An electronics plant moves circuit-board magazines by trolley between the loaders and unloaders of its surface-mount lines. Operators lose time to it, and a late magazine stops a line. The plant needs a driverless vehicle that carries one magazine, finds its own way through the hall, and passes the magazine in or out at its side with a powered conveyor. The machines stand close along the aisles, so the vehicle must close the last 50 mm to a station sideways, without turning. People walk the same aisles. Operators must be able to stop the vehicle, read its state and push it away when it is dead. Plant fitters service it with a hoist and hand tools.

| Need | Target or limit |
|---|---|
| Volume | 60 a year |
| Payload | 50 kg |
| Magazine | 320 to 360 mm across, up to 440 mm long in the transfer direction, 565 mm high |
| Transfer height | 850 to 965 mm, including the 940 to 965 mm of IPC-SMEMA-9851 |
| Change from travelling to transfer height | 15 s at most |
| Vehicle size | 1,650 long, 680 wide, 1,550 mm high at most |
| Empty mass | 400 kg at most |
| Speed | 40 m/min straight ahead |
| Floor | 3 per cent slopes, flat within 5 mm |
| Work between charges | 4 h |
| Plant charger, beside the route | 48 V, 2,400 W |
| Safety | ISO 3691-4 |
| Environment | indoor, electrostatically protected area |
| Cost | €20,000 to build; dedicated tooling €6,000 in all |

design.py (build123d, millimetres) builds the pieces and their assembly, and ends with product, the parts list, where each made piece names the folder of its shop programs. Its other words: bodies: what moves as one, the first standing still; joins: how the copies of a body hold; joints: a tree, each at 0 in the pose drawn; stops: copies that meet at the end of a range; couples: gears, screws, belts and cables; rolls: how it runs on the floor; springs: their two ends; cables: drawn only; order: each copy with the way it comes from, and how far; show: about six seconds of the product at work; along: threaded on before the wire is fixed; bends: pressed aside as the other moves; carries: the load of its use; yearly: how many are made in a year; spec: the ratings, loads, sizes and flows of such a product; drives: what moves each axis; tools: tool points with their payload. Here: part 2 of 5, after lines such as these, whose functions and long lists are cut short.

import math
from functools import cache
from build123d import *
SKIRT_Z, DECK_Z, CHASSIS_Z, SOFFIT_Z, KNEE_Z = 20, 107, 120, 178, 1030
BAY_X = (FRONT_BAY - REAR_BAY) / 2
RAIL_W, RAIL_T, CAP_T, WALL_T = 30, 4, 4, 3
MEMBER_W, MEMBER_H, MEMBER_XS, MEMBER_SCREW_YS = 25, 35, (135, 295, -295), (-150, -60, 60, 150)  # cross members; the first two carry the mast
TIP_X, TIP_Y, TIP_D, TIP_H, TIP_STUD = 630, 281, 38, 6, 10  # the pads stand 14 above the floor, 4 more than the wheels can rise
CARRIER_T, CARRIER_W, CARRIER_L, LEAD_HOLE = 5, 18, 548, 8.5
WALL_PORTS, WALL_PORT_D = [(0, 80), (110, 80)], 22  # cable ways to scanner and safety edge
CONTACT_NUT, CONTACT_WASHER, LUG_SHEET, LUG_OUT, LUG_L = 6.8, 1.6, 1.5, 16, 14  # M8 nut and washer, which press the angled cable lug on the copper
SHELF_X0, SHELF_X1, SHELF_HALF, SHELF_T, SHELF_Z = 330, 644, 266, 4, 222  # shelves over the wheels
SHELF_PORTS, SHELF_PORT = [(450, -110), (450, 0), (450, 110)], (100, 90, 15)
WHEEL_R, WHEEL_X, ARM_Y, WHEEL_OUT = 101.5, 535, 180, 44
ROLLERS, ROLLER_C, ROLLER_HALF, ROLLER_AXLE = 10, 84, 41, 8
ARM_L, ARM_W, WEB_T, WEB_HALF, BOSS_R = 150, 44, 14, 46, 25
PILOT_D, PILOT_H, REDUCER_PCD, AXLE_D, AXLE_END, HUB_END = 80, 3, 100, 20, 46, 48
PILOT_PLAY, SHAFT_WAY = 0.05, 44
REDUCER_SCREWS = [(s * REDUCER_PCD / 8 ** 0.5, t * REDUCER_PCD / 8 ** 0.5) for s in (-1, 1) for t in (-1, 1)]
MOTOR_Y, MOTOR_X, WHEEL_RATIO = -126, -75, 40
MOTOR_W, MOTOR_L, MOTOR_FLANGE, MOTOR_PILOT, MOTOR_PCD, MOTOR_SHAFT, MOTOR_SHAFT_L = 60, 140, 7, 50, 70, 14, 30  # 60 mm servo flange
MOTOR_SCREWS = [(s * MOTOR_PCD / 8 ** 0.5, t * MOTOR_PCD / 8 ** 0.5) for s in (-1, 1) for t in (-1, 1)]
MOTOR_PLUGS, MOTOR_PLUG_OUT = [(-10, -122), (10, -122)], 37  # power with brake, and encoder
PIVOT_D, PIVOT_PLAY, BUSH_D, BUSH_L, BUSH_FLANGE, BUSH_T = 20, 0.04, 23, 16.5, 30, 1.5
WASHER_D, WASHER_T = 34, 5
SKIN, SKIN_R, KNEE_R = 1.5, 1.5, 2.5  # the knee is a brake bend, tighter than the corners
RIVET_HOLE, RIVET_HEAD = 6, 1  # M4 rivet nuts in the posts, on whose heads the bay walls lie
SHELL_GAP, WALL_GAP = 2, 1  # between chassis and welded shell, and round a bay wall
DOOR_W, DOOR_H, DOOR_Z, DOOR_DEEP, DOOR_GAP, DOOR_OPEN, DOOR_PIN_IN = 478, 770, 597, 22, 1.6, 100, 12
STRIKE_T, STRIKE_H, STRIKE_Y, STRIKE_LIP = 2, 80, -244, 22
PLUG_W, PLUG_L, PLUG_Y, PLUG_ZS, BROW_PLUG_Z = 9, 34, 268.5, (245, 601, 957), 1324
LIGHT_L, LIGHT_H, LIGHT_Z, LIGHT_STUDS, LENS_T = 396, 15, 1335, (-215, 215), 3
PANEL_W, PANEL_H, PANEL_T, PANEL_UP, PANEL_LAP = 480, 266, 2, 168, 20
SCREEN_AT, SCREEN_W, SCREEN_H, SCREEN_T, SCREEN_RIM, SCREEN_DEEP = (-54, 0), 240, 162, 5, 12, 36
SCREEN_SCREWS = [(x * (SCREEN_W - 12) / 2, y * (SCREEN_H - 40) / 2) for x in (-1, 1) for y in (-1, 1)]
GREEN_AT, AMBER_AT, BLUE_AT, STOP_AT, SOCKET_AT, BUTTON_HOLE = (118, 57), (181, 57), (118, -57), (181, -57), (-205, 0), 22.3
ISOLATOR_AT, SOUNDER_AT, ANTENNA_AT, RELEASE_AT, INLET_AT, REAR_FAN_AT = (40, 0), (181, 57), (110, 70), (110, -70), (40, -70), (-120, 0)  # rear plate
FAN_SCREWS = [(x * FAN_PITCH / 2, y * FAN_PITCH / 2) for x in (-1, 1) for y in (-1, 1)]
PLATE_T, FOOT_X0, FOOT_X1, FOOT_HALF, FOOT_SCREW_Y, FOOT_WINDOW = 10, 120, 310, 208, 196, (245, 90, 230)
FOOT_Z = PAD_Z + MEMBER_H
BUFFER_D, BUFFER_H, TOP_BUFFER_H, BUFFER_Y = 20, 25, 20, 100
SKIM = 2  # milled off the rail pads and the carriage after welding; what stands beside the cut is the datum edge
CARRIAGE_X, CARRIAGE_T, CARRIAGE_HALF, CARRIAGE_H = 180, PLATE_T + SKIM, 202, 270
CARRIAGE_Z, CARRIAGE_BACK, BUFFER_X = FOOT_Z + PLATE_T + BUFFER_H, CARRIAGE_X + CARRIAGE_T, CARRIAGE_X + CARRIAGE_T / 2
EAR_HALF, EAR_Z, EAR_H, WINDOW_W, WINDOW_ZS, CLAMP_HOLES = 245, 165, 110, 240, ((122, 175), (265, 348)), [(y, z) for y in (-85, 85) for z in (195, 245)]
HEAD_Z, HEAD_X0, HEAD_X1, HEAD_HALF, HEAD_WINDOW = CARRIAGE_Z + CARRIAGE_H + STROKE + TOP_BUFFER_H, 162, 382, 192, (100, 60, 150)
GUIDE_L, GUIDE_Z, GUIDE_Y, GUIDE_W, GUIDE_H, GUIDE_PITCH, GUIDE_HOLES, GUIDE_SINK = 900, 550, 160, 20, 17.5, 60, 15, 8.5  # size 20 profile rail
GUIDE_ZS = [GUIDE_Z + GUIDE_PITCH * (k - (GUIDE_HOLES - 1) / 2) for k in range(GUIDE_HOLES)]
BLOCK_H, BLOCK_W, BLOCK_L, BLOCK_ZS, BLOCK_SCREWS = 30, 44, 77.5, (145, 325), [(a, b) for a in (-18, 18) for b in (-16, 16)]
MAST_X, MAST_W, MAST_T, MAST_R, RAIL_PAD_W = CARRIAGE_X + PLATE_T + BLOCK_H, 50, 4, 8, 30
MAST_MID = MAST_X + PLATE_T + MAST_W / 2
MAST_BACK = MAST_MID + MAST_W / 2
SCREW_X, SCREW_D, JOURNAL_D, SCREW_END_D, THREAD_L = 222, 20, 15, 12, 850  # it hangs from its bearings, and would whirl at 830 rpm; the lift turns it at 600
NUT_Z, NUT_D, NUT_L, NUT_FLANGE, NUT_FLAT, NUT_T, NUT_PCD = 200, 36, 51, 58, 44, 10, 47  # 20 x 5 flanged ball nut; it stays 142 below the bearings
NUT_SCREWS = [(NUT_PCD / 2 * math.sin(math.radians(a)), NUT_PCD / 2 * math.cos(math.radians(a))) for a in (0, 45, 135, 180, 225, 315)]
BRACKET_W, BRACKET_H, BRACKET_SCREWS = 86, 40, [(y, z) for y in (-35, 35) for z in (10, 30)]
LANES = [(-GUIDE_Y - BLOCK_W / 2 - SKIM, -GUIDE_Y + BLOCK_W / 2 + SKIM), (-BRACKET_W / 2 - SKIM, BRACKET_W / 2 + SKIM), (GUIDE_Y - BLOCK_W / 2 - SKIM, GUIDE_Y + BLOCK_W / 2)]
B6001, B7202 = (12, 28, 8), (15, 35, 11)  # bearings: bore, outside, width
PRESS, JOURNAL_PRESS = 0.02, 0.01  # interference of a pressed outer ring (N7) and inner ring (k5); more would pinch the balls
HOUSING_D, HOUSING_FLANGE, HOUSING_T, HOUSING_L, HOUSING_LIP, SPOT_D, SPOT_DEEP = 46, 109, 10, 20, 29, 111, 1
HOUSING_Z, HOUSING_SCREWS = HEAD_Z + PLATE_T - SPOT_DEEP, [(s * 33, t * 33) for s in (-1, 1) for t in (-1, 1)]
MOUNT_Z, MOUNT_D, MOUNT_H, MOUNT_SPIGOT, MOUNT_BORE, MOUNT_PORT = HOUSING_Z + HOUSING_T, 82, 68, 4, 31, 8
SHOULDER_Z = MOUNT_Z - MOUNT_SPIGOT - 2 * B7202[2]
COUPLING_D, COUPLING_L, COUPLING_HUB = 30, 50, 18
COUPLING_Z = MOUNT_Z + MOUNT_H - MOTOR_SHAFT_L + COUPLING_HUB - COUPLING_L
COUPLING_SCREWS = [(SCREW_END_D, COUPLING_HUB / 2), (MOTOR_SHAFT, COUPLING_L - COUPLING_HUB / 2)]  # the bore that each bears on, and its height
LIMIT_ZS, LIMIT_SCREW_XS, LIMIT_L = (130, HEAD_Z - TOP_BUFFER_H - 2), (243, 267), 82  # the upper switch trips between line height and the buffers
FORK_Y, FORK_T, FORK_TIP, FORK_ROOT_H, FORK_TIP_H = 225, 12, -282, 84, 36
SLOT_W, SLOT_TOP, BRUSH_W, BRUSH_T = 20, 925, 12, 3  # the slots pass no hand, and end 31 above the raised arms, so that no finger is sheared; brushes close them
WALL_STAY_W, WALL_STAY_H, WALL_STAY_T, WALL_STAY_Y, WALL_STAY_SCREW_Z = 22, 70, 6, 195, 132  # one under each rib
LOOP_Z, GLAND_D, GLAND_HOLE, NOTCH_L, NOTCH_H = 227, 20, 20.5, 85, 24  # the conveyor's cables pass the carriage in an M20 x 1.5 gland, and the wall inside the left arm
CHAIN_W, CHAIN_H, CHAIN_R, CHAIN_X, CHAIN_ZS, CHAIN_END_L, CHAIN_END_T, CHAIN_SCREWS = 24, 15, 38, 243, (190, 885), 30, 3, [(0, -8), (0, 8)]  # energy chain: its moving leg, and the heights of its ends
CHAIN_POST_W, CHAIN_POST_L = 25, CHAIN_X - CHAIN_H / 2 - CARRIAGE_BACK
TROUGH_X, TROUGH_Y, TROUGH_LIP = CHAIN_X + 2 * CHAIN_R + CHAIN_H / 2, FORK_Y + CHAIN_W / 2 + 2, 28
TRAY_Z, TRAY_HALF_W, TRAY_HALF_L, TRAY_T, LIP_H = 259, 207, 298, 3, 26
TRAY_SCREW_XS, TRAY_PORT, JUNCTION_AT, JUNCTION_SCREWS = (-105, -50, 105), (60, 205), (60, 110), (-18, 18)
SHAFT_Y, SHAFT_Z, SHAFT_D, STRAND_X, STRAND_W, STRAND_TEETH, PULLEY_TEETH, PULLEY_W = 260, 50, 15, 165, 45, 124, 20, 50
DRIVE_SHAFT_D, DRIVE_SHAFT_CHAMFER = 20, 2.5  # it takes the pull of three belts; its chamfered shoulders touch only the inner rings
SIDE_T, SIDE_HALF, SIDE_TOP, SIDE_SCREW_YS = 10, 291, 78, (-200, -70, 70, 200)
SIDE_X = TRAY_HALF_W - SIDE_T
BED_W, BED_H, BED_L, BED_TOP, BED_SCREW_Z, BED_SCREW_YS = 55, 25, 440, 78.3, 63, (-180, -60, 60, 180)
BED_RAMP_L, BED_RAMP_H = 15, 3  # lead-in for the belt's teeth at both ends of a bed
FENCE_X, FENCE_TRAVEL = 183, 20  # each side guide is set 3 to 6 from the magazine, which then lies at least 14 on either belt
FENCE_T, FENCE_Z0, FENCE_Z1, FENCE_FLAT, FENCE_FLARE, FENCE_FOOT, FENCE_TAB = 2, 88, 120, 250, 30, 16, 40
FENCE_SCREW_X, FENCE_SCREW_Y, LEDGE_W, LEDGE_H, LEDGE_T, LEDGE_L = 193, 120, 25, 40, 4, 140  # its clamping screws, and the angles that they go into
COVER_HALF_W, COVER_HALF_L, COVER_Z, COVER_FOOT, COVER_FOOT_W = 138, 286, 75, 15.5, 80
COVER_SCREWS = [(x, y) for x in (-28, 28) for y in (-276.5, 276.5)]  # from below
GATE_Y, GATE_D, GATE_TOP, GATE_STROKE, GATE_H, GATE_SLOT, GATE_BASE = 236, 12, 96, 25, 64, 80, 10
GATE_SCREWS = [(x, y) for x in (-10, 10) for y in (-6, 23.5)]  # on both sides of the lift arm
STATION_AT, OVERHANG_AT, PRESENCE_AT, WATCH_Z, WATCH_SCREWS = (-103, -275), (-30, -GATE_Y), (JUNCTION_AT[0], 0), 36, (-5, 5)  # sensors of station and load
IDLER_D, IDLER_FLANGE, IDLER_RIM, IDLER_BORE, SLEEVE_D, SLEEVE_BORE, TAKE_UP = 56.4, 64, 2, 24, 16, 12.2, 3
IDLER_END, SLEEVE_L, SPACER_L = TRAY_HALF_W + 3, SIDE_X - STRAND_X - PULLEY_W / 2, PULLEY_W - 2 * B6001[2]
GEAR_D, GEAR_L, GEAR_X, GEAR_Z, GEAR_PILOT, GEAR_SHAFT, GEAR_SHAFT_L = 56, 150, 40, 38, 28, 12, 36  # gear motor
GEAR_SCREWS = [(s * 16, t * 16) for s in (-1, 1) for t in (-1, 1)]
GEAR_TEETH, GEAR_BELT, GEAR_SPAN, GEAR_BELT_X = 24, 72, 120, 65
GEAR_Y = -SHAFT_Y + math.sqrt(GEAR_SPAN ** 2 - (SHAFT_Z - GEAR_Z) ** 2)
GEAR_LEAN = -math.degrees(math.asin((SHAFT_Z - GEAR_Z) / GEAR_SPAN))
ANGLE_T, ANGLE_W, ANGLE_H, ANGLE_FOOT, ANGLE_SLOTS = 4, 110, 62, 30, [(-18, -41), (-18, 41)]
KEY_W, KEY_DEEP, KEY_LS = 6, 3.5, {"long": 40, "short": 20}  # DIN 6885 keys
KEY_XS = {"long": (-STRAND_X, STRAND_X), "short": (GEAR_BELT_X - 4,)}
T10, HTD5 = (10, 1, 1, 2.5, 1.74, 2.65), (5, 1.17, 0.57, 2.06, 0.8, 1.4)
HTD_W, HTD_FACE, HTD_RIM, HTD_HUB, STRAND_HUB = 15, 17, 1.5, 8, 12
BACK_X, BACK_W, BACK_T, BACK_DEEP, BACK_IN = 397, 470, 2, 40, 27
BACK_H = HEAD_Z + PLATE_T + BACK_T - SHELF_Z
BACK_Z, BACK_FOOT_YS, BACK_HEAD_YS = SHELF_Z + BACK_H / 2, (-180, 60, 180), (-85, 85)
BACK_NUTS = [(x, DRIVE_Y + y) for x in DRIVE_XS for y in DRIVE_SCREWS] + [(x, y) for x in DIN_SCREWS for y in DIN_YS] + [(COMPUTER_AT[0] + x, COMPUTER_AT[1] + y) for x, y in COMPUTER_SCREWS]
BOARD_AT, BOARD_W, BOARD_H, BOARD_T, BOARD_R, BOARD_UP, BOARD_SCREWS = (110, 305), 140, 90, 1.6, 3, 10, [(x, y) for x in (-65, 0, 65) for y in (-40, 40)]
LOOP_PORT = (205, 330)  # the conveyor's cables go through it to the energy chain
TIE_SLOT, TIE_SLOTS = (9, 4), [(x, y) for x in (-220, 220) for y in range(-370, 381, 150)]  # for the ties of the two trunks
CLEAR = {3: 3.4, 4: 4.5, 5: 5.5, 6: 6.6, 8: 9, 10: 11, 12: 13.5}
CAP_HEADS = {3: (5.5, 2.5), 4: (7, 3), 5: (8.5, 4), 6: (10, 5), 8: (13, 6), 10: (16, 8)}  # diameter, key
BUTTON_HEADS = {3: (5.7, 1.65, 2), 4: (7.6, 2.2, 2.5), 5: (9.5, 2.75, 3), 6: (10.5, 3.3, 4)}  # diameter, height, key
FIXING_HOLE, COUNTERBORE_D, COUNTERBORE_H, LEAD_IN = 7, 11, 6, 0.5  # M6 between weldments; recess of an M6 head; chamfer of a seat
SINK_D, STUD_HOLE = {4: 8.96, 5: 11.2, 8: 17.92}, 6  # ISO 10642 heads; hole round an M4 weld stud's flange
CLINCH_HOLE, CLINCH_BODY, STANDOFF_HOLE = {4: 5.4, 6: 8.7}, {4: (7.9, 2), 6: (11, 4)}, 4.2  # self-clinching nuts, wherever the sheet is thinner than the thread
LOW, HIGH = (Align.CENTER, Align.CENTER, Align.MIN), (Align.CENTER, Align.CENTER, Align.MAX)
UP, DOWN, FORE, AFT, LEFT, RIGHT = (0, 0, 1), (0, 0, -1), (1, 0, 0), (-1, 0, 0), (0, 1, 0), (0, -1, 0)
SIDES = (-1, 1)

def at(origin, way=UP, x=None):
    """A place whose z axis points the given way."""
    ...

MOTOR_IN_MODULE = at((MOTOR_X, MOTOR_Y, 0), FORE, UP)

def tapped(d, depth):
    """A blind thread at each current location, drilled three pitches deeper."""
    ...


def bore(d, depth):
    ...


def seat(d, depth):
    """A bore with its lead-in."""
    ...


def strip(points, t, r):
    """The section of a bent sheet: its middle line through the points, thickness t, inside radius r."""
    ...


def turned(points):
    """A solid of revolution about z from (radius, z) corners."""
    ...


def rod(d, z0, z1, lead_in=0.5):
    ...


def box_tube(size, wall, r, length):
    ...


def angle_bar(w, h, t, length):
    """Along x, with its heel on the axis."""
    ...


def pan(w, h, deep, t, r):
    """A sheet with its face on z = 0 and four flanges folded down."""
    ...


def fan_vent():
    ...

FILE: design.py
@cache
def make_strike():
    """The door shuts against its lip, and the latch's tongue turns in behind it."""
    deep = DOOR_DEEP + STRIKE_T / 2
    with BuildPart() as strike:
        extrude(Plane.XZ * strip([(0, -SKIN), (0, -deep), (STRIKE_LIP, -deep)], STRIKE_T, STRIKE_T), amount=STRIKE_H / 2, both=True)
    return strike.part


def make_console_plate():
    with BuildPart() as plate:
        with BuildSketch():
            RectangleRounded(PANEL_W, PANEL_H, 2)
            with Locations(GREEN_AT, AMBER_AT, BLUE_AT, STOP_AT, SOCKET_AT):
                Circle(BUTTON_HOLE / 2, mode=Mode.SUBTRACT)
            with Locations(SCREEN_AT):
                RectangleRounded(SCREEN_W - 2 * SCREEN_RIM + 1, SCREEN_H - 2 * SCREEN_RIM + 1, 1, mode=Mode.SUBTRACT)
                with Locations(*SCREEN_SCREWS):
                    Circle(CLEAR[3] / 2, mode=Mode.SUBTRACT)
        extrude(amount=PANEL_T)
    return plate.part


def make_rear_plate():
    """Isolator, brake release, charging socket, sounder, antenna, fan and a second stop button"""
    with BuildPart() as plate:
        with BuildSketch():
            RectangleRounded(PANEL_W, PANEL_H, 2)
            with Locations(STOP_AT, ISOLATOR_AT, SOUNDER_AT, ANTENNA_AT, RELEASE_AT, INLET_AT):
                Circle(BUTTON_HOLE / 2, mode=Mode.SUBTRACT)
            with Locations(REAR_FAN_AT):
                add(fan_vent(), mode=Mode.SUBTRACT)
                with Locations(*FAN_SCREWS):
                    Circle(CLEAR[4] / 2, mode=Mode.SUBTRACT)
        extrude(amount=PANEL_T)
    return plate.part


@cache
def make_lens():
    with BuildPart() as lens:
        with BuildSketch():
            RectangleRounded(2 * LIGHT_STUDS[1] + 20, LIGHT_H + 11, 3)
            with Locations(*[(x, 0) for x in LIGHT_STUDS]):
                Circle(STUD_HOLE / 2, mode=Mode.SUBTRACT)
        extrude(amount=LENS_T)
    return lens.part


# ---------------------------------------------------------------- lift
def make_mast_foot():
    """x from the middle of the vehicle."""
    with BuildPart() as foot:
        with BuildSketch():
            with Locations((FOOT_X0, 0)):
                RectangleRounded(FOOT_X1 - FOOT_X0, 2 * FOOT_HALF, 8, align=(Align.MIN, Align.CENTER))
            with Locations((FOOT_WINDOW[0], 0)):
                RectangleRounded(*FOOT_WINDOW[1:], 15, mode=Mode.SUBTRACT)
            with Locations(*[(x, s * FOOT_SCREW_Y) for x in MEMBER_XS[:2] for s in SIDES]):
                Circle(CLEAR[8] / 2, mode=Mode.SUBTRACT)
            with Locations(*[(BUFFER_X, s * BUFFER_Y) for s in SIDES]):
                Circle(3, mode=Mode.SUBTRACT)
            with Locations(*[(MAST_MID, s * GUIDE_Y) for s in SIDES]):
                Circle(6, mode=Mode.SUBTRACT)  # vents the uprights
        extrude(amount=PLATE_T)
    return foot.part


@cache
def make_upright():
    foot = FOOT_Z + PLATE_T
    with BuildPart() as upright:
        add(box_tube(MAST_W, MAST_T, MAST_R, HEAD_Z - foot))
        with Locations(*[at((x - MAST_MID, -MAST_W / 2, z - foot), RIGHT) for x in LIMIT_SCREW_XS for z in LIMIT_ZS]):
            bore(3, MAST_T)
    return upright.part


@cache
def make_rail_pad():
    """Its seat is z = 0; the rail is pushed against the shoulder beside it."""
    with BuildPart() as pad:
        with Locations((0, 0, SKIM)):
            Box(GUIDE_L, RAIL_PAD_W, PLATE_T + SKIM, align=HIGH)
        with Locations((0, GUIDE_W / 2, 0)):
            Box(GUIDE_L, RAIL_PAD_W, SKIM, align=(Align.CENTER, Align.MAX, Align.MIN), mode=Mode.SUBTRACT)
        with GridLocations(GUIDE_PITCH, 0, GUIDE_HOLES, 1):
            bore(5, PLATE_T)
    return pad.part


def head_holes():
    """For the upper buffers and the backplate, from the ball screw."""
    return [(BUFFER_X - SCREW_X, s * BUFFER_Y) for s in SIDES] + [(BACK_X - BACK_IN - SCREW_X, y) for y in BACK_HEAD_YS]


def make_mast_head():
    """The origin is the ball screw, whose housing is centred in a bore made after welding."""
    x0, x1, waist = HEAD_X0 - SCREW_X, HEAD_X1 - SCREW_X, MAST_BACK + 10 - SCREW_X
    notch = MAST_X - 4 - SCREW_X  # the rails' carriages slide on past it
    half = [(x0, BUFFER_Y + 20), (notch, BUFFER_Y + 20), (notch, HEAD_HALF), (waist, HEAD_HALF), (x1, 100)]
    with BuildPart() as head:
        with BuildSketch() as plan:
            Polygon(*[(x, -y) for x, y in half], *reversed(half), align=None)
            fillet(plan.vertices(), 6)
            with Locations(*HOUSING_SCREWS, *head_holes()):
                Circle(3, mode=Mode.SUBTRACT)
            with Locations((HEAD_WINDOW[0], 0)):
                RectangleRounded(*HEAD_WINDOW[1:], 15, mode=Mode.SUBTRACT)
        extrude(amount=PLATE_T)
        with Locations((0, 0, PLATE_T)):
            bore(SPOT_D, SPOT_DEEP)
        with Locations((0, 0, PLATE_T - SPOT_DEEP)):
            seat(HOUSING_D + PILOT_PLAY, PLATE_T)
    return head.part


def make_chain_trough():
    """Guides the energy chain and carries its fixed end; it is welded to the left upright. x, y and z are the vehicle's."""
    side, back, lip = GUIDE_Y + MAST_W / 2 + SKIN / 2, TROUGH_X + SKIN / 2, TROUGH_Y + SKIN / 2
    with BuildPart() as trough:
        extrude(Plane.XY.offset(CHAIN_ZS[0] - CHAIN_END_L / 2) * strip([(MAST_MID, side), (back, side), (back, lip), (back - TROUGH_LIP, lip)], SKIN, SKIN_R),
                amount=CHAIN_ZS[1] - CHAIN_ZS[0] + CHAIN_END_L, dir=UP)
        with Locations(*[at((TROUGH_X, FORK_Y + y, CHAIN_ZS[1] + z), AFT) for y, z in CHAIN_SCREWS]):
            bore(CLINCH_HOLE[4], SKIN)
    return trough.part


def make_chain_post():
    """Stands on the carriage's back and carries the energy chain's moving end."""
    with BuildPart() as post:
        Box(CHAIN_POST_W, CHAIN_END_L, CHAIN_POST_L, align=HIGH)
        with Locations(*CHAIN_SCREWS):
            tapped(4, 10)
    return post.part


@cache
def make_wall_stay():
    """Stands on the mast foot and holds the foot of the bay wall's middle clear of the carriage; y from the floor."""
    with BuildPart() as stay:
        with BuildSketch():
            with Locations((0, FOOT_Z + PLATE_T)):
                RectangleRounded(WALL_STAY_W, WALL_STAY_H, 3, align=(Align.CENTER, Align.MIN))
            with Locations((0, WALL_STAY_SCREW_Z)):
                Circle(2, mode=Mode.SUBTRACT)
        extrude(amount=WALL_STAY_T)
    return stay.part


def make_motor_mount():
    """Carries the lift motor in line with the ball screw. Its spigot clamps the bearings' outer rings; a key reaches the coupling through its side."""
    r, flange, spigot, pilot = MOUNT_D / 2, HOUSING_FLANGE / 2, (B7202[1] - PILOT_PLAY) / 2, (MOTOR_PILOT + PILOT_PLAY) / 2
    with BuildPart() as mount:
        add(turned([(MOUNT_BORE / 2, -MOUNT_SPIGOT), (spigot - LEAD_IN, -MOUNT_SPIGOT), (spigot, LEAD_IN - MOUNT_SPIGOT), (spigot, 0), (flange, 0), (flange, HOUSING_T), (r, HOUSING_T),
                    (r, MOUNT_H - LEAD_IN), (r - LEAD_IN, MOUNT_H), (pilot + LEAD_IN, MOUNT_H), (pilot, MOUNT_H - LEAD_IN), (pilot, MOUNT_SPIGOT), (MOUNT_BORE / 2, MOUNT_SPIGOT)]))
        with Locations(*[(x, y, HOUSING_T) for x, y in HOUSING_SCREWS]):
            bore(CLEAR[6], HOUSING_T)
        with Locations(*[(x, y, MOUNT_H) for x, y in MOTOR_SCREWS]):
            tapped(5, 12)
        with Locations(at((0, r, COUPLING_Z - MOUNT_Z + COUPLING_SCREWS[1][1]), LEFT)):
            bore(MOUNT_PORT, r)
    return mount.part


def make_screw_housing():
    """Its flange lies on the mast head from z = 0 up, and the ball screw's two bearings on its lip."""
    r, lip, spigot, flange, floor = B7202[1] / 2, HOUSING_LIP / 2, HOUSING_D / 2, HOUSING_FLANGE / 2, SHOULDER_Z - HOUSING_Z
    with BuildPart() as housing:
        add(turned([(lip, -HOUSING_L), (spigot - LEAD_IN, -HOUSING_L), (spigot, LEAD_IN - HOUSING_L), (spigot, 0), (flange, 0),
                    (flange, HOUSING_T - LEAD_IN), (flange - LEAD_IN, HOUSING_T), (r + LEAD_IN, HOUSING_T), (r, HOUSING_T - LEAD_IN), (r, floor), (lip, floor)]))
        with Locations(*[(x, y, HOUSING_T) for x, y in HOUSING_SCREWS]):
            bore(CLEAR[6], HOUSING_T)
    return housing.part


def make_nut_bracket():
    half = SCREW_X - CARRIAGE_X - PLATE_T
    with BuildPart() as bracket:
        Box(2 * half, BRACKET_W, BRACKET_H, align=LOW)
        chamfer(bracket.edges().filter_by(Axis.Z).group_by(Axis.X)[-1], 12)
        with Locations((0, 0, BRACKET_H), at((0, 0, 0), DOWN)):
            seat(NUT_D + PILOT_PLAY, BRACKET_H)
        with Locations(*[at((x, y, 0), DOWN) for x, y in NUT_SCREWS], *[at((-half, y, z), AFT) for y, z in BRACKET_SCREWS]):
            tapped(6, 14)
    return bracket.part


def make_carriage_plate():
    """x across, y from the floor. The guide blocks and the nut bracket lie in lanes in its back."""
    with BuildPart() as plate:
        with BuildSketch() as outline:
            with Locations((0, CARRIAGE_Z)):
                Rectangle(2 * CARRIAGE_HALF, CARRIAGE_H, align=(Align.CENTER, Align.MIN))
            with Locations((0, EAR_Z)):
                Rectangle(2 * EAR_HALF, EAR_H, align=(Align.CENTER, Align.MIN))
            fillet(outline.vertices(), 6)
            for z0, z1 in WINDOW_ZS:
                with Locations((0, z0)):
                    RectangleRounded(WINDOW_W, z1 - z0, 20, align=(Align.CENTER, Align.MIN), mode=Mode.SUBTRACT)
            with Locations(*[(s * GUIDE_Y + b, z + a) for s in SIDES for z in BLOCK_ZS for a, b in BLOCK_SCREWS]):
                Circle(CLEAR[5] / 2, mode=Mode.SUBTRACT)
            with Locations(*[(y, NUT_Z + z) for y, z in BRACKET_SCREWS], *CLAMP_HOLES):
                Circle(CLEAR[6] / 2, mode=Mode.SUBTRACT)
            with Locations((FORK_Y, LOOP_Z)):
                Circle(GLAND_D / 2, mode=Mode.SUBTRACT)
        extrude(amount=CARRIAGE_T)
        for y0, y1 in LANES:
            with Locations((y0, CARRIAGE_Z, PLATE_T)):
                Box(y1 - y0, CARRIAGE_H, SKIM, align=Align.MIN, mode=Mode.SUBTRACT)
    return plate.part


@cache
def make_lift_arm():
    """The origin is the top of its root."""
    tip = FORK_TIP - CARRIAGE_X
    with BuildPart() as arm:
        with BuildSketch():
            Polygon((0, 0), (tip, 0), (tip, -FORK_TIP_H / 2), (tip + 30, -FORK_TIP_H - 6), (0, -FORK_ROOT_H), align=None)
            with Locations((0, LOOP_Z - TRAY_Z)):
                SlotOverall(2 * NOTCH_L, NOTCH_H, mode=Mode.SUBTRACT)
        extrude(amount=FORK_T / 2, both=True)
        with Locations(*[at((BAY_X + x - CARRIAGE_X, 0, 0), LEFT) for x in TRAY_SCREW_XS]):
            tapped(6, 16)
    return arm.part


# ---------------------------------------------------------------- conveyor
def both_ends(x, y):
    return [Rot(0, 0, turn) * Pos(x, y, 0) for turn in (0, 180)]


def make_tray():
    y = TRAY_HALF_L - TRAY_T / 2
    with BuildPart() as tray:
        extrude(Plane.YZ * strip([(-y, LIP_H), (-y, TRAY_T / 2), (y, TRAY_T / 2), (y, LIP_H)], TRAY_T, TRAY_T), amount=TRAY_HALF_W, both=True)
        with BuildSketch():
            with Locations(*[(x, s * FORK_Y) for x in TRAY_SCREW_XS for s in SIDES]):
                Circle(CLEAR[6] / 2)
            with Locations(*[(s * (SIDE_X + SIDE_T / 2), y) for s in SIDES for y in SIDE_SCREW_YS], *COVER_SCREWS, *[(JUNCTION_AT[0] + x, JUNCTION_AT[1]) for x in JUNCTION_SCREWS]):
                Circle(CLEAR[4] / 2)
            with Locations(*both_ends(0, -GATE_Y)):
                with Locations(*GATE_SCREWS):
                    Circle(CLEAR[4] / 2)
            with Locations(*[(GEAR_X + x, GEAR_Y + y) for x, y in ANGLE_SLOTS]):
                Circle(CLINCH_HOLE[6] / 2)
            with Locations(*both_ends(*STATION_AT), *both_ends(*OVERHANG_AT), PRESENCE_AT):
                with Locations(*[(x, 0) for x in WATCH_SCREWS]):
                    Circle(CLEAR[3] / 2)
            with Locations(TRAY_PORT):
                Circle(WALL_PORT_D / 2)
        extrude(amount=TRAY_T, mode=Mode.SUBTRACT)
    return tray.part


def conveyor_side(way):
    """x along the conveyor, y from the tray's underside; the inner face is z = 0 and the plate lies toward way."""
    with BuildPart() as side:
        with BuildSketch():
            with Locations((0, TRAY_T)):
                RectangleRounded(2 * SIDE_HALF, SIDE_TOP - TRAY_T, 4, align=(Align.CENTER, Align.MIN))
            with Locations((-SHAFT_Y, SHAFT_Z)):
                Circle(IDLER_BORE / 2, mode=Mode.SUBTRACT)
            with Locations((SHAFT_Y, SHAFT_Z)):
                SlotCenterToCenter(2 * TAKE_UP, B6001[0] + 0.2, mode=Mode.SUBTRACT)
            with Locations(*[(y, BED_SCREW_Z) for y in BED_SCREW_YS]):
                Circle(CLEAR[6] / 2, mode=Mode.SUBTRACT)
        extrude(amount=way * SIDE_T)
        with Locations(at((-SHAFT_Y, SHAFT_Z, 0), (0, 0, -way))):
            seat(B6001[1], B6001[2])
        with Locations(*[at((y, TRAY_T, way * SIDE_T / 2), RIGHT) for y in SIDE_SCREW_YS]):
            tapped(4, 12)
        with Locations(at((SIDE_HALF, SHAFT_Z, way * SIDE_T / 2), FORE)):
            bore(CLEAR[5], SIDE_HALF - SHAFT_Y)
    return side.part


def make_front_cheek():
    return conveyor_side(1)


def make_rear_cheek():
    return conveyor_side(-1)


@cache
def make_belt_bed():
    """The face on the conveyor's side is x = 0, the running face z = 0."""
    with BuildPart() as bed:
        Box(BED_W, BED_L, BED_H, align=(Align.MAX, Align.CENTER, Align.MAX))
        top = bed.faces().sort_by(Axis.Z)[-1]
        chamfer(top.edges().filter_by(Axis.X), BED_RAMP_L, BED_RAMP_H, reference=top)
        with Locations(*[at((0, y, BED_SCREW_Z - BED_TOP), FORE) for y in BED_SCREW_YS]):
            tapped(6, 22)
    return bed.part


@cache
def make_guide():
    """Side guide of the magazine, flared at both ends; its inner face is x = 0. It slides on the slots in its foot."""
    x, low, flare = FENCE_T / 2, FENCE_Z0 + FENCE_T / 2, (TRAY_HALF_L - FENCE_FLAT) * math.tan(math.radians(FENCE_FLARE))
    root, slot = FENCE_Z0 + 2 * FENCE_T, FENCE_SCREW_X - FENCE_X
    with BuildPart() as guide:
        extrude(Plane.XY.offset(root) * strip([(x + flare, -TRAY_HALF_L), (x, -FENCE_FLAT), (x, FENCE_FLAT), (x + flare, TRAY_HALF_L)], FENCE_T, FENCE_T), amount=FENCE_Z1 - root, dir=UP)
        extrude(Plane.XZ * strip([(x, FENCE_Z1), (x, low), (FENCE_FOOT, low)], FENCE_T, FENCE_T), amount=FENCE_FLAT - FENCE_FOOT, both=True)
        with BuildSketch(Plane.XY.offset(FENCE_Z0)):
            with Locations(*[(slot + FENCE_TRAVEL / 2, s * FENCE_SCREW_Y) for s in SIDES]):
                RectangleRounded(FENCE_TRAVEL + 10, FENCE_TAB, 3)
        extrude(amount=FENCE_T)
        with BuildSketch(Plane.XY.offset(FENCE_Z0)):
            with Locations(*[(slot + FENCE_TRAVEL / 2, s * FENCE_SCREW_Y) for s in SIDES]):
                SlotCenterToCenter(FENCE_TRAVEL, CLEAR[5])
        extrude(amount=FENCE_T, mode=Mode.SUBTRACT)
    return guide.part


@cache
def make_guide_seat():
    """Hangs on two screws of the belt bed; a side guide is clamped on its face z = 0."""
    with BuildPart() as angle:
        add(angle_bar(LEDGE_W, LEDGE_H, LEDGE_T, LEDGE_L))
        with Locations((0, TRAY_HALF_W + LEDGE_T - FENCE_SCREW_X, LEDGE_T)):
            bore(5, LEDGE_T)
        with Locations(*[at((y - FENCE_SCREW_Y, 0, FENCE_Z0 - BED_SCREW_Z), RIGHT) for y in BED_SCREW_YS[2:]]):
            bore(CLEAR[6], LEDGE_T)
    return angle.part


def make_centre_cover():
    """Its two feet are turned in, narrow enough to lift past the pulleys."""
    y, low, top, toe, hem = COVER_HALF_L - SKIN / 2, TRAY_T + SKIN / 2, COVER_Z - SKIN / 2, COVER_HALF_L - COVER_FOOT, TRAY_T + SKIN + SKIN_R + 1
    with BuildPart() as cover:
        extrude(Plane.YZ * strip([(-y, hem), (-y, top), (y, top), (y, hem)], SKIN, SKIN_R), amount=COVER_HALF_W, both=True)
        extrude(Plane.YZ * strip([(-toe, low), (-y, low), (-y, top), (y, top), (y, low), (toe, low)], SKIN, SKIN_R), amount=COVER_FOOT_W / 2, both=True)
        with BuildSketch(Plane.XY.offset(COVER_Z)):
            with Locations(*[(0, s * GATE_Y) for s in SIDES]):
                SlotOverall(GATE_SLOT, GATE_D + 2)
            with Locations(PRESENCE_AT):
                Circle(6)
        extrude(amount=-SKIN, mode=Mode.SUBTRACT)
        with Locations(*[(x, y, TRAY_T + SKIN) for x, y in COVER_SCREWS]):
            bore(CLINCH_HOLE[4], SKIN)
        with Locations(*[at((-s * STATION_AT[0], s * COVER_HALF_L, WATCH_Z), (0, s, 0), FORE) for s in SIDES]):
            Box(12, 16, SKIN, align=HIGH, mode=Mode.SUBTRACT)
    return cover.part


def make_motor_angle():
    """Holds the gear motor's face at x = 0; its slots tension the short belt."""
    with BuildPart() as angle:
        extrude(Plane.XZ * strip([(-ANGLE_FOOT, ANGLE_T / 2), (ANGLE_T / 2, ANGLE_T / 2), (ANGLE_T / 2, ANGLE_H)], ANGLE_T, ANGLE_T), amount=ANGLE_W / 2, both=True)
        with BuildSketch(Plane.YZ):
            with Locations((0, GEAR_Z - TRAY_T)):
                Circle(GEAR_PILOT / 2 + 0.2)
                with Locations(*GEAR_SCREWS):
                    Circle(CLEAR[4] / 2)
        extrude(amount=ANGLE_T, mode=Mode.SUBTRACT)
        with BuildSketch():
            with Locations(*ANGLE_SLOTS):
                SlotOverall(12, CLEAR[6], rotation=90)
        extrude(amount=ANGLE_T, mode=Mode.SUBTRACT)
    return angle.part


def make_drive_shaft():
    end = SIDE_X + B6001[2]
    with BuildPart() as shaft:
        add(rod(B6001[0] + JOURNAL_PRESS, -end, end))
        add(rod(DRIVE_SHAFT_D, -SIDE_X, SIDE_X, DRIVE_SHAFT_CHAMFER))
        with BuildSketch(Plane.YZ.offset(DRIVE_SHAFT_D / 2 - KEY_DEEP)):
            for size, places in KEY_XS.items():
                with Locations(*[(0, x) for x in places]):
                    SlotOverall(KEY_LS[size], KEY_W, rotation=90)
        extrude(amount=KEY_DEEP, mode=Mode.SUBTRACT)
    return shaft.part


def make_idler_shaft():
    shoulder = STRAND_X - PULLEY_W / 2
    with BuildPart() as shaft:
        add(rod(B6001[0], -IDLER_END, IDLER_END))
        add(rod(SHAFT_D, -shoulder, shoulder))
        with Locations(*[at((0, B6001[0] / 2, s * (SIDE_X + SIDE_T / 2)), LEFT) for s in SIDES]):
            bore(5, B6001[0])  # take-up screws
    return shaft.part


@cache
def make_idler():
    half, r, deep = PULLEY_W / 2, (B6001[1] - PRESS) / 2, PULLEY_W / 2 - B6001[2]
    end = [(IDLER_D / 2, half - IDLER_RIM), (IDLER_FLANGE / 2, half - IDLER_RIM), (IDLER_FLANGE / 2, half), (r + LEAD_IN, half), (r, half - LEAD_IN), (r, deep), (IDLER_BORE / 2, deep)]
    return turned(end + [(x, -z) for x, z in reversed(end)])


def shaft_sleeve(length):
    with BuildPart() as sleeve:
        Cylinder(SLEEVE_D / 2, length, align=LOW)
        Hole(SLEEVE_BORE / 2)
    return sleeve.part


@cache
def make_idler_sleeve():
    return shaft_sleeve(SLEEVE_L)


@cache
def make_idler_spacer():
    """Stands between the inner rings, so that the cheeks don't load the balls."""
    return shaft_sleeve(SPACER_L)


# ---------------------------------------------------------------- electrics
def make_backplate():
    with BuildPart() as plate:
        add(pan(BACK_W, BACK_H, BACK_DEEP, BACK_T, BACK_T))
        with BuildSketch():
            with Locations(*BACK_NUTS):
                Circle(CLINCH_HOLE[4] / 2)
            with Locations(*[(BOARD_AT[0] + x, BOARD_AT[1] + y) for x, y in BOARD_SCREWS]):
                Circle(STANDOFF_HOLE / 2)
            with Locations(LOOP_PORT):
                Circle(GLAND_HOLE / 2)
            with Locations(*TIE_SLOTS):
                SlotOverall(*TIE_SLOT, rotation=90)
        extrude(amount=-BACK_T, mode=Mode.SUBTRACT)
        with Locations(*[at((y, s * BACK_H / 2, -BACK_IN), (0, s, 0)) for s, ys in ((-1, BACK_FOOT_YS), (1, BACK_HEAD_YS)) for y in ys]):
            bore(FIXING_HOLE, BACK_T)
    return plate.part


def make_interface_board():
    with BuildPart() as board:
        with BuildSketch():
            RectangleRounded(BOARD_W, BOARD_H, BOARD_R)
            with Locations(*BOARD_SCREWS):
                Circle(1.6, mode=Mode.SUBTRACT)
        extrude(amount=BOARD_T)
    return board.part


# ---------------------------------------------------------------- standard parts
def socket(key, top, deep):
    with BuildSketch(Plane.XY.offset(top)) as hexagon:
        RegularPolygon(key / 2, 6, major_radius=False)
    return extrude(hexagon.sketch, amount=-deep, mode=Mode.SUBTRACT)


def shank(d, length):
    return [(0, -length), (0.4 * d, -length), (d / 2, 0.1 * d - length)]


@cache
def cap_screw(d, length):
    head, key = CAP_HEADS[d]
    with BuildPart() as screw:
        add(turned(shank(d, length) + [(d / 2, 0), (head / 2, 0), (head / 2, 0.9 * d), (0.45 * head, d), (0, d)]))
        socket(key, d, 0.55 * d)
    return screw.part


@cache
def button_screw(d, length):
    head, high, key = BUTTON_HEADS[d]
    with BuildPart() as screw:
        add(turned(shank(d, length) + [(d / 2, 0), (head / 2, 0), (head / 2, 0.15 * high), (0.42 * head, 0.55 * high), (0.65 * key, high), (0, high)]))
        socket(key, high, 0.6 * high)
    return screw.part


@cache
def sunk_screw(d, length):
    with BuildPart() as screw:
        add(turned(shank(d, length) + [(d / 2, (d - SINK_D[d]) / 2), (SINK_D[d] / 2, 0), (0, 0)]))
        socket(0.625 * d, 0, 0.45 * d)
    return screw.part


@cache
def set_screw(d, length):
    with BuildPart() as screw:
        add(turned(shank(d, length) + [(d / 2, 0), (0, 0)]))
        socket(d / 2, 0, 0.4 * length)
    return screw.part


@cache
def ring(inner, outer, high):
    with BuildPart() as washer:
        Cylinder(outer / 2, high, align=LOW)
        Hole(inner / 2)
    return washer.part


@cache
def nut(d, flats, high, flange=0):
    with BuildPart() as body:
        with BuildSketch():
            RegularPolygon(flats / 2, 6, major_radius=False)
        extrude(amount=high)
        if flange:
            Cylinder(flange / 2, 0.8, align=LOW)
        Hole(d / 2)
    return body.part


@cache
def make_weld_stud():
    return turned([(0, 0), (2.75, 0), (2.75, 0.8), (2, 0.8), (2, 12), (0, 12)])


@cache
def make_pivot_screw():
    with BuildPart() as screw:
        add(turned(shank(5, 9.5) + [(2.5, 0), (3, 0), (3, 6), (5, 6), (5, 10.5), (0, 10.5)]))
        socket(3, 10.5, 2.5)
    return screw.part


@cache
def clinch_nut(d):
    body, high = CLINCH_BODY[d]
    return turned([(d / 2, -0.9), (CLINCH_HOLE[d] / 2, -0.9), (CLINCH_HOLE[d] / 2, 0), (body / 2, 0), (body / 2, high), (d / 2, high)])


@cache
def make_rivet_nut():
    """Its neck, which folds to a collar behind the wall, is drawn straight"""
    r = RIVET_HOLE / 2
    return turned([(2, -10), (r, -10), (r, 0), (4.5, 0), (4.5, RIVET_HEAD), (2.35, RIVET_HEAD), (2.35, -5.5), (2, -5.5)])


@cache
def make_cable_gland():
    """Body, two-hole seal and dome nut are drawn as one"""
    with BuildPart() as gland:
        add(turned([(0, -8), (GLAND_D / 2, -8), (GLAND_D / 2, 0), (11, 0), (11, 24), (9, 27), (0, 27)]))
        for z, high in ((0, 6.5), (11, 10)):
            with BuildSketch(Plane.XY.offset(z)):
                RegularPolygon(12.5, 6, major_radius=False, rotation=30)
            extrude(amount=high)
        with GridLocations(7, 0, 2, 1):
            Hole(3.1)
    return gland.part


@cache
def make_cable_lug():
    with BuildPart() as lug:
        with BuildSketch():
            SlotCenterPoint((LUG_OUT / 2, 0), (0, 0), 15)
            Circle(4.2, mode=Mode.SUBTRACT)
        extrude(amount=LUG_SHEET)
        with Locations((LUG_OUT, 0, LUG_SHEET)):
            Cylinder(4.5, LUG_L, align=LOW)
    return lug.part


@cache
def make_slot_brush():
    """The slot's edge is x = 0, y from the floor. The bristles are drawn as a sheet, parted where the lift arm stands"""
    with BuildPart() as brush:
        with Locations((0, CHASSIS_Z + WALL_GAP, 0)):
            Box(BRUSH_W, SLOT_TOP - CHASSIS_Z - WALL_GAP, BRUSH_T, align=(Align.MAX, Align.MIN, Align.CENTER))
            Box(SLOT_W / 2 - 0.5, SLOT_TOP - CHASSIS_Z - WALL_GAP, 1, align=(Align.MIN, Align.MIN, Align.CENTER))
        with Locations((0, TRAY_Z - FORK_ROOT_H / 2, 0)):
            Box(SLOT_W, FORK_ROOT_H + 6, BRUSH_T, align=(Align.MIN, Align.CENTER, Align.CENTER), mode=Mode.SUBTRACT)
    return brush.part


@cache
def make_bush():
    return turned([(PIVOT_D / 2, BUSH_T - BUSH_L), (BUSH_D / 2, BUSH_T - BUSH_L), (BUSH_D / 2, 0), (BUSH_FLANGE / 2, 0), (BUSH_FLANGE / 2, BUSH_T), (PIVOT_D / 2, BUSH_T)])


@cache
def inner_ring(size):
    d, outside, w = size
    return ring(d, d + 0.32 * (outside - d), w)


@cache
def outer_ring(size):
    d, outside, w = size
    shield, race = (d + 0.32 * (outside - d)) / 2 + 0.05, (outside - 0.32 * (outside - d)) / 2
    return turned([(shield, 0.3), (race, 0.3), (race, 0), (outside / 2, 0), (outside / 2, w), (race, w), (race, w - 0.3), (shield, w - 0.3)])


@cache
def make_chain_end():
    """The end link of the energy chain, which runs along y."""
    with BuildPart() as link:
        Box(CHAIN_W, CHAIN_END_L, CHAIN_H, align=LOW)
        with Locations((0, 0, CHAIN_END_T)):
            Box(CHAIN_W - 2 * CHAIN_END_T, CHAIN_END_L, CHAIN_H, align=LOW, mode=Mode.SUBTRACT)
            with Locations(*CHAIN_SCREWS):
                CounterSinkHole(CLEAR[4] / 2, SINK_D[4] / 2, counter_sink_angle=90)
    return link.part


@cache
def key(length):
    with BuildPart() as bar:
        with BuildSketch():
            SlotOverall(length, KEY_W)
        extrude(amount=KEY_W)
    return bar.part

def keyed(d, z0, z1, play=0):
    """A shaft end with its DIN 6885 key toward +x or, with play, the bore that takes it."""
    w, high = {12: (4, 1.5), 14: (5, 2), 15: (5, 2), 20: (6, 2.5)}[d]
    short = 0 if play else 2
    with BuildPart() as end:
        with Locations((0, 0, z0)):
            Cylinder((d + play) / 2, z1 - z0, align=LOW)
        with Locations((0, 0, z0 + short)):
            Box(d / 2 + high + (0.3 if play else 0), w + play, z1 - z0 - 2 * short, align=(Align.MIN, Align.CENTER, Align.MIN))
    return end.part


@cache
def rubber_buffer(high):
    return turned(shank(6, PLATE_T) + [(3, 0), (BUFFER_D / 2, 0), (BUFFER_D / 2, high - 2), (BUFFER_D / 2 - 2, high), (0, high)])


@cache
def make_tip_pad():
    return turned(shank(6, TIP_STUD) + [(3, 0), (TIP_D / 2, 0), (TIP_D / 2 - 0.5, TIP_H - 3), (TIP_D / 2 - 5, TIP_H), (0, TIP_H)])


@cache
def make_grommet():
    """Its groove takes a 3 mm wall from z = 0."""
    r, t = WALL_PORT_D / 2, WALL_T
    return turned([(r - 3, -2.5), (r, -2.5), (r + 1.5, 0), (r, 0), (r, t), (r + 1.5, t), (r, t + 2.5), (r - 3, t + 2.5)])


@cache
def make_shelf_grommet():
    w, h, r = SHELF_PORT
    with BuildPart() as trim:
        for z, high, over in ((-1.5, 1.5, 1.5), (0, SHELF_T, 0), (SHELF_T, 1.5, 1.5)):
            with BuildSketch(Plane.XY.offset(z)):
                RectangleRounded(w + 2 * over, h + 2 * over, r + over)
                RectangleRounded(w - 4, h - 4, r - 2, mode=Mode.SUBTRACT)
            extrude(amount=high)
    return trim.part


@cache
def make_lead_bush():
    r = LEAD_HOLE / 2 + 0.15
    return turned([(r - 1.5, -1.5), (r + 2, -1.5), (r + 2, 0), (r, 0), (r, CAP_T + CARRIER_T - 1), (r - 1.5, CAP_T + CARRIER_T - 1)])


@cache
def make_edge_plug():
    with BuildPart() as plug:
        for z, high, over in ((0, 0.8, 2.4), (-SKIN - 0.1, SKIN + 0.1, -0.2)):
            with BuildSketch(Plane.XY.offset(z)):
                SlotOverall(PLUG_L + over, PLUG_W + over, rotation=90)
            extrude(amount=high)
        with BuildSketch(Plane.XY.offset(-SKIN - 0.1)):
            SlotOverall(PLUG_L + 0.8, PLUG_W + 0.8, rotation=90)
        extrude(amount=-4, taper=12)
        with BuildSketch():
            SlotOverall(PLUG_L - 2, PLUG_W - 2, rotation=90)
        extrude(amount=-6, mode=Mode.SUBTRACT)
    return plug.part


# ---------------------------------------------------------------- belts and pulleys
def pitch_r(kind, teeth):
    return teeth * kind[0] / (2 * math.pi)


def belt_lean(kind, teeth, span):
    return math.asin((pitch_r(kind, teeth[0]) - pitch_r(kind, teeth[1])) / span)


@cache
def belt(kind, teeth, count, span, width):
    """Endless, round pulleys about z at x = 0 and x = span."""
    pitch, back, land, deep, tip, root = kind
    r1, r2, a = pitch_r(kind, teeth[0]), pitch_r(kind, teeth[1]), belt_lean(kind, teeth, span)
    run, arc = span * math.cos(a), r2 * (math.pi - 2 * a)

    def point(s, h):
        if s < run:
            return (r1 + h) * math.sin(a) + s * math.cos(a), (r1 + h) * math.cos(a) - s * math.sin(a)
        if s < run + arc:
            t = math.pi / 2 - a - (s - run) / r2
            return span + (r2 + h) * math.cos(t), (r2 + h) * math.sin(t)
        s -= run + arc
        if s < run:
            return span + (r2 + h) * math.sin(a) - s * math.cos(a), -(r2 + h) * math.cos(a) - s * math.sin(a)
        t = a - math.pi / 2 - (s - run) / r1
        return (r1 + h) * math.cos(t), (r1 + h) * math.sin(t)

    tooth = [(-root, -land + 0.05), (-tip, -land - deep), (tip, -land - deep), (root, -land + 0.05)]
    (x1, y1), (x2, y2) = point(0, back), point(run, back)
    with BuildPart() as loop:
        with BuildSketch():
            with BuildLine():
                Line((x1, y1), (x2, y2))
                ThreePointArc((x2, y2), (span + r2 + back, 0), (x2, -y2))
                Line((x2, -y2), (x1, -y1))
                ThreePointArc((x1, -y1), (-r1 - back, 0), (x1, y1))
            make_face()
            Polygon(*reversed([point((k + 0.5) * pitch + u, h) for k in range(count) for u, h in tooth]), align=None, mode=Mode.SUBTRACT)
        extrude(amount=width / 2, both=True)
    return loop.part


def groove_angle(kind, teeth, span, which):
    """Where a tooth of the belt lies on the first or the second pulley, in degrees from x."""
    a, r = belt_lean(kind, teeth, span), pitch_r(kind, teeth[which])
    along = -0.5 * kind[0] if which == 0 else 0.5 * kind[0] - span * math.cos(a)
    return math.degrees(math.pi / 2 - a - along / r)


@cache
def pulley(kind, teeth, d, hub_d, angle, hub_side, face=HTD_FACE, rim=HTD_RIM, hub=HTD_HUB):
    """Its teeth are centred on z = 0 and its hub lies toward hub_side; keyway toward x, set screw toward y."""
    pitch, back, land, deep, tip, root = kind
    r, end = pitch_r(kind, teeth) - land - 0.05, face / 2 + rim
    with BuildPart() as wheel:
        with BuildSketch():
            Circle(r)
            with PolarLocations(r, teeth, angle):
                Polygon((0.4, root + 0.3), (-deep - 0.2, tip + 0.15), (-deep - 0.2, -tip - 0.15), (0.4, -root - 0.3), align=None, mode=Mode.SUBTRACT)
        extrude(amount=face / 2, both=True)
        if rim:
            with Locations(*[(0, 0, s * (end - rim / 2)) for s in SIDES]):
                Cylinder(r + 2.5, rim)
        with Locations((0, 0, hub_side * (end + hub / 2))):
            Cylinder(hub_d / 2, hub)
        add(keyed(d, -end - hub, end + hub, 0.02), mode=Mode.SUBTRACT)
        with Locations(at((0, hub_d / 2, hub_side * (end + hub / 2)), LEFT)):
            bore(5, hub_d / 2)
    return wheel.part


def make_shaft_pulley():
    return pulley(HTD5, GEAR_TEETH, DRIVE_SHAFT_D, 32, groove_angle(HTD5, (GEAR_TEETH,) * 2, GEAR_SPAN, 0) + GEAR_LEAN - 90, -1)


def make_gear_pulley():
    return pulley(HTD5, GEAR_TEETH, GEAR_SHAFT, 30, groove_angle(HTD5, (GEAR_TEETH,) * 2, GEAR_SPAN, 1) + GEAR_LEAN - 90, -1)


def make_strand_pulley():
    return pulley(T10, PULLEY_TEETH, DRIVE_SHAFT_D, 34, 180 / PULLEY_TEETH, -1, PULLEY_W, 0, STRAND_HUB)


# ---------------------------------------------------------------- wheels and drives
def roller_places(hand):
    return [Rot(0, 360 * k / ROLLERS, 0) * at((0, 0, ROLLER_C), (hand, 1, 0), UP) for k in range(ROLLERS)]


@cache
def make_roller():
    """Crowned so that the ring of rollers is round."""
    def tread(s):
        reach = math.hypot(ROLLER_C, s / 2 ** 0.5)
        ball, fall = WHEEL_R - reach, s / (2 * reach)
        return ball * math.sqrt(1 - fall ** 2), s + ball * fall

    end, hole = tread(ROLLER_HALF - 3), ROLLER_AXLE / 2 + 0.05
    with BuildPart() as roller:
        with BuildSketch(Plane.XZ):
            with BuildLine():
                ThreePointArc((end[0], -end[1]), tread(0), end)
                Polyline(end, (hole, end[1]), (hole, -end[1]), (end[0], -end[1]))
            make_face()
        revolve(axis=Axis.Z)
    return roller.part


@cache
def mecanum_hub(hand):
    """Hub, two side plates with twisted ears, and the rollers' axles; its axis is y."""
    ear = ROLLER_HALF + 0.2
    with BuildPart() as axle:
        Cylinder(ROLLER_AXLE / 2, 2 * ear + 8)
        for s in SIDES:
            with BuildSketch(Plane.XY.offset(s * ear)):
                Circle(9)
                Rectangle(36, 18, align=(Align.MAX, Align.CENTER))
            extrude(amount=s * 3)
            with BuildSketch(Plane.XY.offset(s * (ear + 3))):
                RegularPolygon(6, 6)
            extrude(amount=s * 4)
    with BuildPart() as hub:
        with Locations(at((0, 0, 0), LEFT, FORE)):
            with Locations((0, 0, 4 - WHEEL_OUT)):
                Cylinder(25, WHEEL_OUT + 28, align=LOW)
            with Locations((0, 0, -30), (0, 0, 30)):
                Cylinder(63, 4)
            add(keyed(AXLE_D, -WHEEL_OUT, WHEEL_OUT, 0.02), mode=Mode.SUBTRACT)
            with Locations((0, 0, WHEEL_OUT)):
                bore(WASHER_D + 4, 2 * WHEEL_OUT - HUB_END)
        with Locations(*roller_places(hand)):
            add(axle.part)
    return hub.part


@cache
def make_servo_motor():
    """Flange face on z = 0, plugs toward +y."""
    with BuildPart() as motor:
        with BuildSketch():
            RectangleRounded(MOTOR_W, MOTOR_W, 4)
            with Locations(*MOTOR_SCREWS):
                Circle(CLEAR[5] / 2, mode=Mode.SUBTRACT)
        extrude(amount=-MOTOR_FLANGE)
        with BuildSketch(Plane.XY.offset(-MOTOR_FLANGE)):
            Rectangle(MOTOR_W, MOTOR_W)
            with GridLocations(MOTOR_W, MOTOR_W, 2, 2):
                RectangleRounded(25, 25, 6, mode=Mode.SUBTRACT)
        extrude(amount=MOTOR_FLANGE - MOTOR_L)
        Cylinder(MOTOR_PILOT / 2, 3, align=LOW)
        with Locations(*[(x, MOTOR_PLUG_OUT, z) for x, z in MOTOR_PLUGS]):
            Box(15, 14, 30)
        with Locations((0, 0, 3)):
            bore(MOTOR_SHAFT + 0.1, 43)
    return motor.part


@cache
def make_servo_shaft():
    with BuildPart() as shaft:
        add(rod(MOTOR_SHAFT, -39.5, 5))
        add(keyed(MOTOR_SHAFT, 4, MOTOR_SHAFT_L))
    return shaft.part


@cache
def make_reducer():
    """Right-angle planetary reducer, in the wheel module's frame."""
    with BuildPart() as reducer:
        with BuildSketch(Plane.XZ.offset(WEB_T)):
            RectangleRounded(90, 90, 8)
            with Locations(*REDUCER_SCREWS):
                Circle(3, mode=Mode.SUBTRACT)
        extrude(amount=10)
        with Locations(at((0, PILOT_H - WEB_T, 0), LEFT)):
            Cylinder(PILOT_D / 2, 80, align=HIGH)
        with BuildSketch(Plane.XZ.offset(-MOTOR_Y)):
            RectangleRounded(76, 76, 10)
        extrude(amount=38, both=True)
        with Locations(MOTOR_IN_MODULE):
            Box(MOTOR_W, MOTOR_W, -MOTOR_X - 38, align=LOW)
        with Locations(MOTOR_IN_MODULE * Rot(180, 0, 0)):
            bore(MOTOR_PILOT + 0.05, 3.5)
            bore(24.2, -MOTOR_X)
            with Locations(*MOTOR_SCREWS):
                bore(5, 12)
        with Locations(at((0, PILOT_H - WEB_T, 0), LEFT)):
            bore(25.1, -MOTOR_Y + 4)
    return reducer.part


@cache
def make_reducer_output():
    with BuildPart() as shaft:
        add(rod(25, MOTOR_Y - 14, 4))
        add(keyed(AXLE_D, 4, AXLE_END))
        with Locations((0, 0, AXLE_END)):
            bore(8, 22)
    return shaft.part


@cache
def make_reducer_input():
    with BuildPart() as sleeve:
        add(rod(24, 4, -MOTOR_X - 12.7))
        add(keyed(MOTOR_SHAFT, 0, MOTOR_SHAFT_L + 1, -0.01), mode=Mode.SUBTRACT)
    return sleeve.part


def guide_section(play):
    w, waist, h = GUIDE_W / 2 + play, 7.3 + play, GUIDE_H
    half = [(w, 0), (w, 0.45 * h), (waist, 0.58 * h), (waist, 0.68 * h), (w, 0.8 * h), (w, h + play)]
    with BuildSketch(Plane.YZ) as section:
        Polygon(*half, *[(-y, z) for y, z in reversed(half)], align=None)
    return section.sketch


@cache
def make_guide_rail():
    with BuildPart() as rail:
        extrude(guide_section(0), amount=GUIDE_L / 2, both=True)
        with Locations(*[(z - GUIDE_Z, 0, GUIDE_H) for z in GUIDE_ZS]):
            CounterBoreHole(3, 4.75, GUIDE_SINK)
    return rail.part


@cache
def make_guide_block():
    with BuildPart() as block:
        with Locations((0, 0, BLOCK_H)):
            Box(50.5, BLOCK_W, BLOCK_H - 4.6, align=HIGH)
            with Locations((0, 0, -1.2)):
                Box(BLOCK_L, BLOCK_W - 1.4, BLOCK_H - 5.8, align=HIGH)
            with Locations(*BLOCK_SCREWS):
                bore(5, 7)
        extrude(guide_section(0.1), amount=BLOCK_L, both=True, mode=Mode.SUBTRACT)
    return block.part


def make_ball_screw():
    """The shoulder of its bearings is z = 0. Its ball track is drawn plain"""
    neck = COUPLING_Z - SHOULDER_Z
    with BuildPart() as screw:
        add(rod(SCREW_D, -THREAD_L, 0, 1))
        add(rod(JOURNAL_D, -1, neck))
        add(keyed(SCREW_END_D, neck, neck + COUPLING_HUB))
    return screw.part


def make_coupling():
    """Its jaws still hold each other if the spider fails. Hubs and spider are drawn as one"""
    with BuildPart() as coupling:
        add(rod(COUPLING_D, 0, COUPLING_L))
        add(keyed(SCREW_END_D, 0, COUPLING_HUB + 1, 0.02), mode=Mode.SUBTRACT)
        add(keyed(MOTOR_SHAFT, COUPLING_L - COUPLING_HUB - 1, COUPLING_L, 0.02), mode=Mode.SUBTRACT)
        with Locations(*[at((0, COUPLING_D / 2, z), LEFT) for d, z in COUPLING_SCREWS]):
            bore(5, COUPLING_D / 2)
    return coupling.part


def make_ball_nut():
    with BuildPart() as ball_nut:
        with BuildSketch():
            Circle(NUT_FLANGE / 2)
            Rectangle(NUT_FLAT, NUT_FLANGE, mode=Mode.INTERSECT)
            with Locations(*NUT_SCREWS):
                Circle(CLEAR[6] / 2, mode=Mode.SUBTRACT)
        extrude(amount=-NUT_T)
        add(rod(NUT_D, -1, NUT_L - NUT_T, 0.8))
        Hole(SCREW_D / 2)
    return ball_nut.part


def make_lock_nut():
    with BuildPart() as lock_nut:
        add(turned([(JOURNAL_D / 2, 0), (10.5, 0), (12.5, 1.2), (12.5, 8), (JOURNAL_D / 2, 8)]))
        with PolarLocations(12.5, 4):
            Box(4, 4, 20, mode=Mode.SUBTRACT)
    return lock_nut.part


def make_gear_motor():
    with BuildPart() as motor:
        add(rod(GEAR_D, -GEAR_L, 0, 1))
        Cylinder(GEAR_PILOT / 2, 2, align=LOW)
        with Locations(*GEAR_SCREWS):
            bore(4, 10)
        with Locations((0, 0, 2)):
            bore(GEAR_SHAFT + 0.1, 32)
    return motor.part


def make_gear_shaft():
    with BuildPart() as shaft:
        add(rod(GEAR_SHAFT, -29.5, 8))
        add(keyed(GEAR_SHAFT, 7, GEAR_SHAFT_L))
    return shaft.part


@cache
def make_gate_actuator():
    """The rod runs in a guide through the whole case; motor and gears stand beside it."""
    with BuildPart() as actuator:
        Box(32, 23, GATE_H, align=LOW)
        Box(32, GATE_SCREWS[1][1] + 6, GATE_H - GATE_BASE, align=(Align.CENTER, Align.MIN, Align.MIN))
        fillet(actuator.edges().filter_by(Axis.Z).group_by(Axis.Y)[0] + actuator.edges().filter_by(Axis.Z).group_by(Axis.Y)[-1], 3)
        with Locations(*[at((x, y, 0), DOWN) for x, y in GATE_SCREWS]):
            bore(4, GATE_BASE - 1)
        with Locations((0, 0, GATE_H)):
            bore(GATE_D + 0.1, GATE_H - 3)
    return actuator.part


@cache
def make_gate_pin():
    return rod(GATE_D, 3 + GATE_STROKE, GATE_TOP - TRAY_T, 1.5)
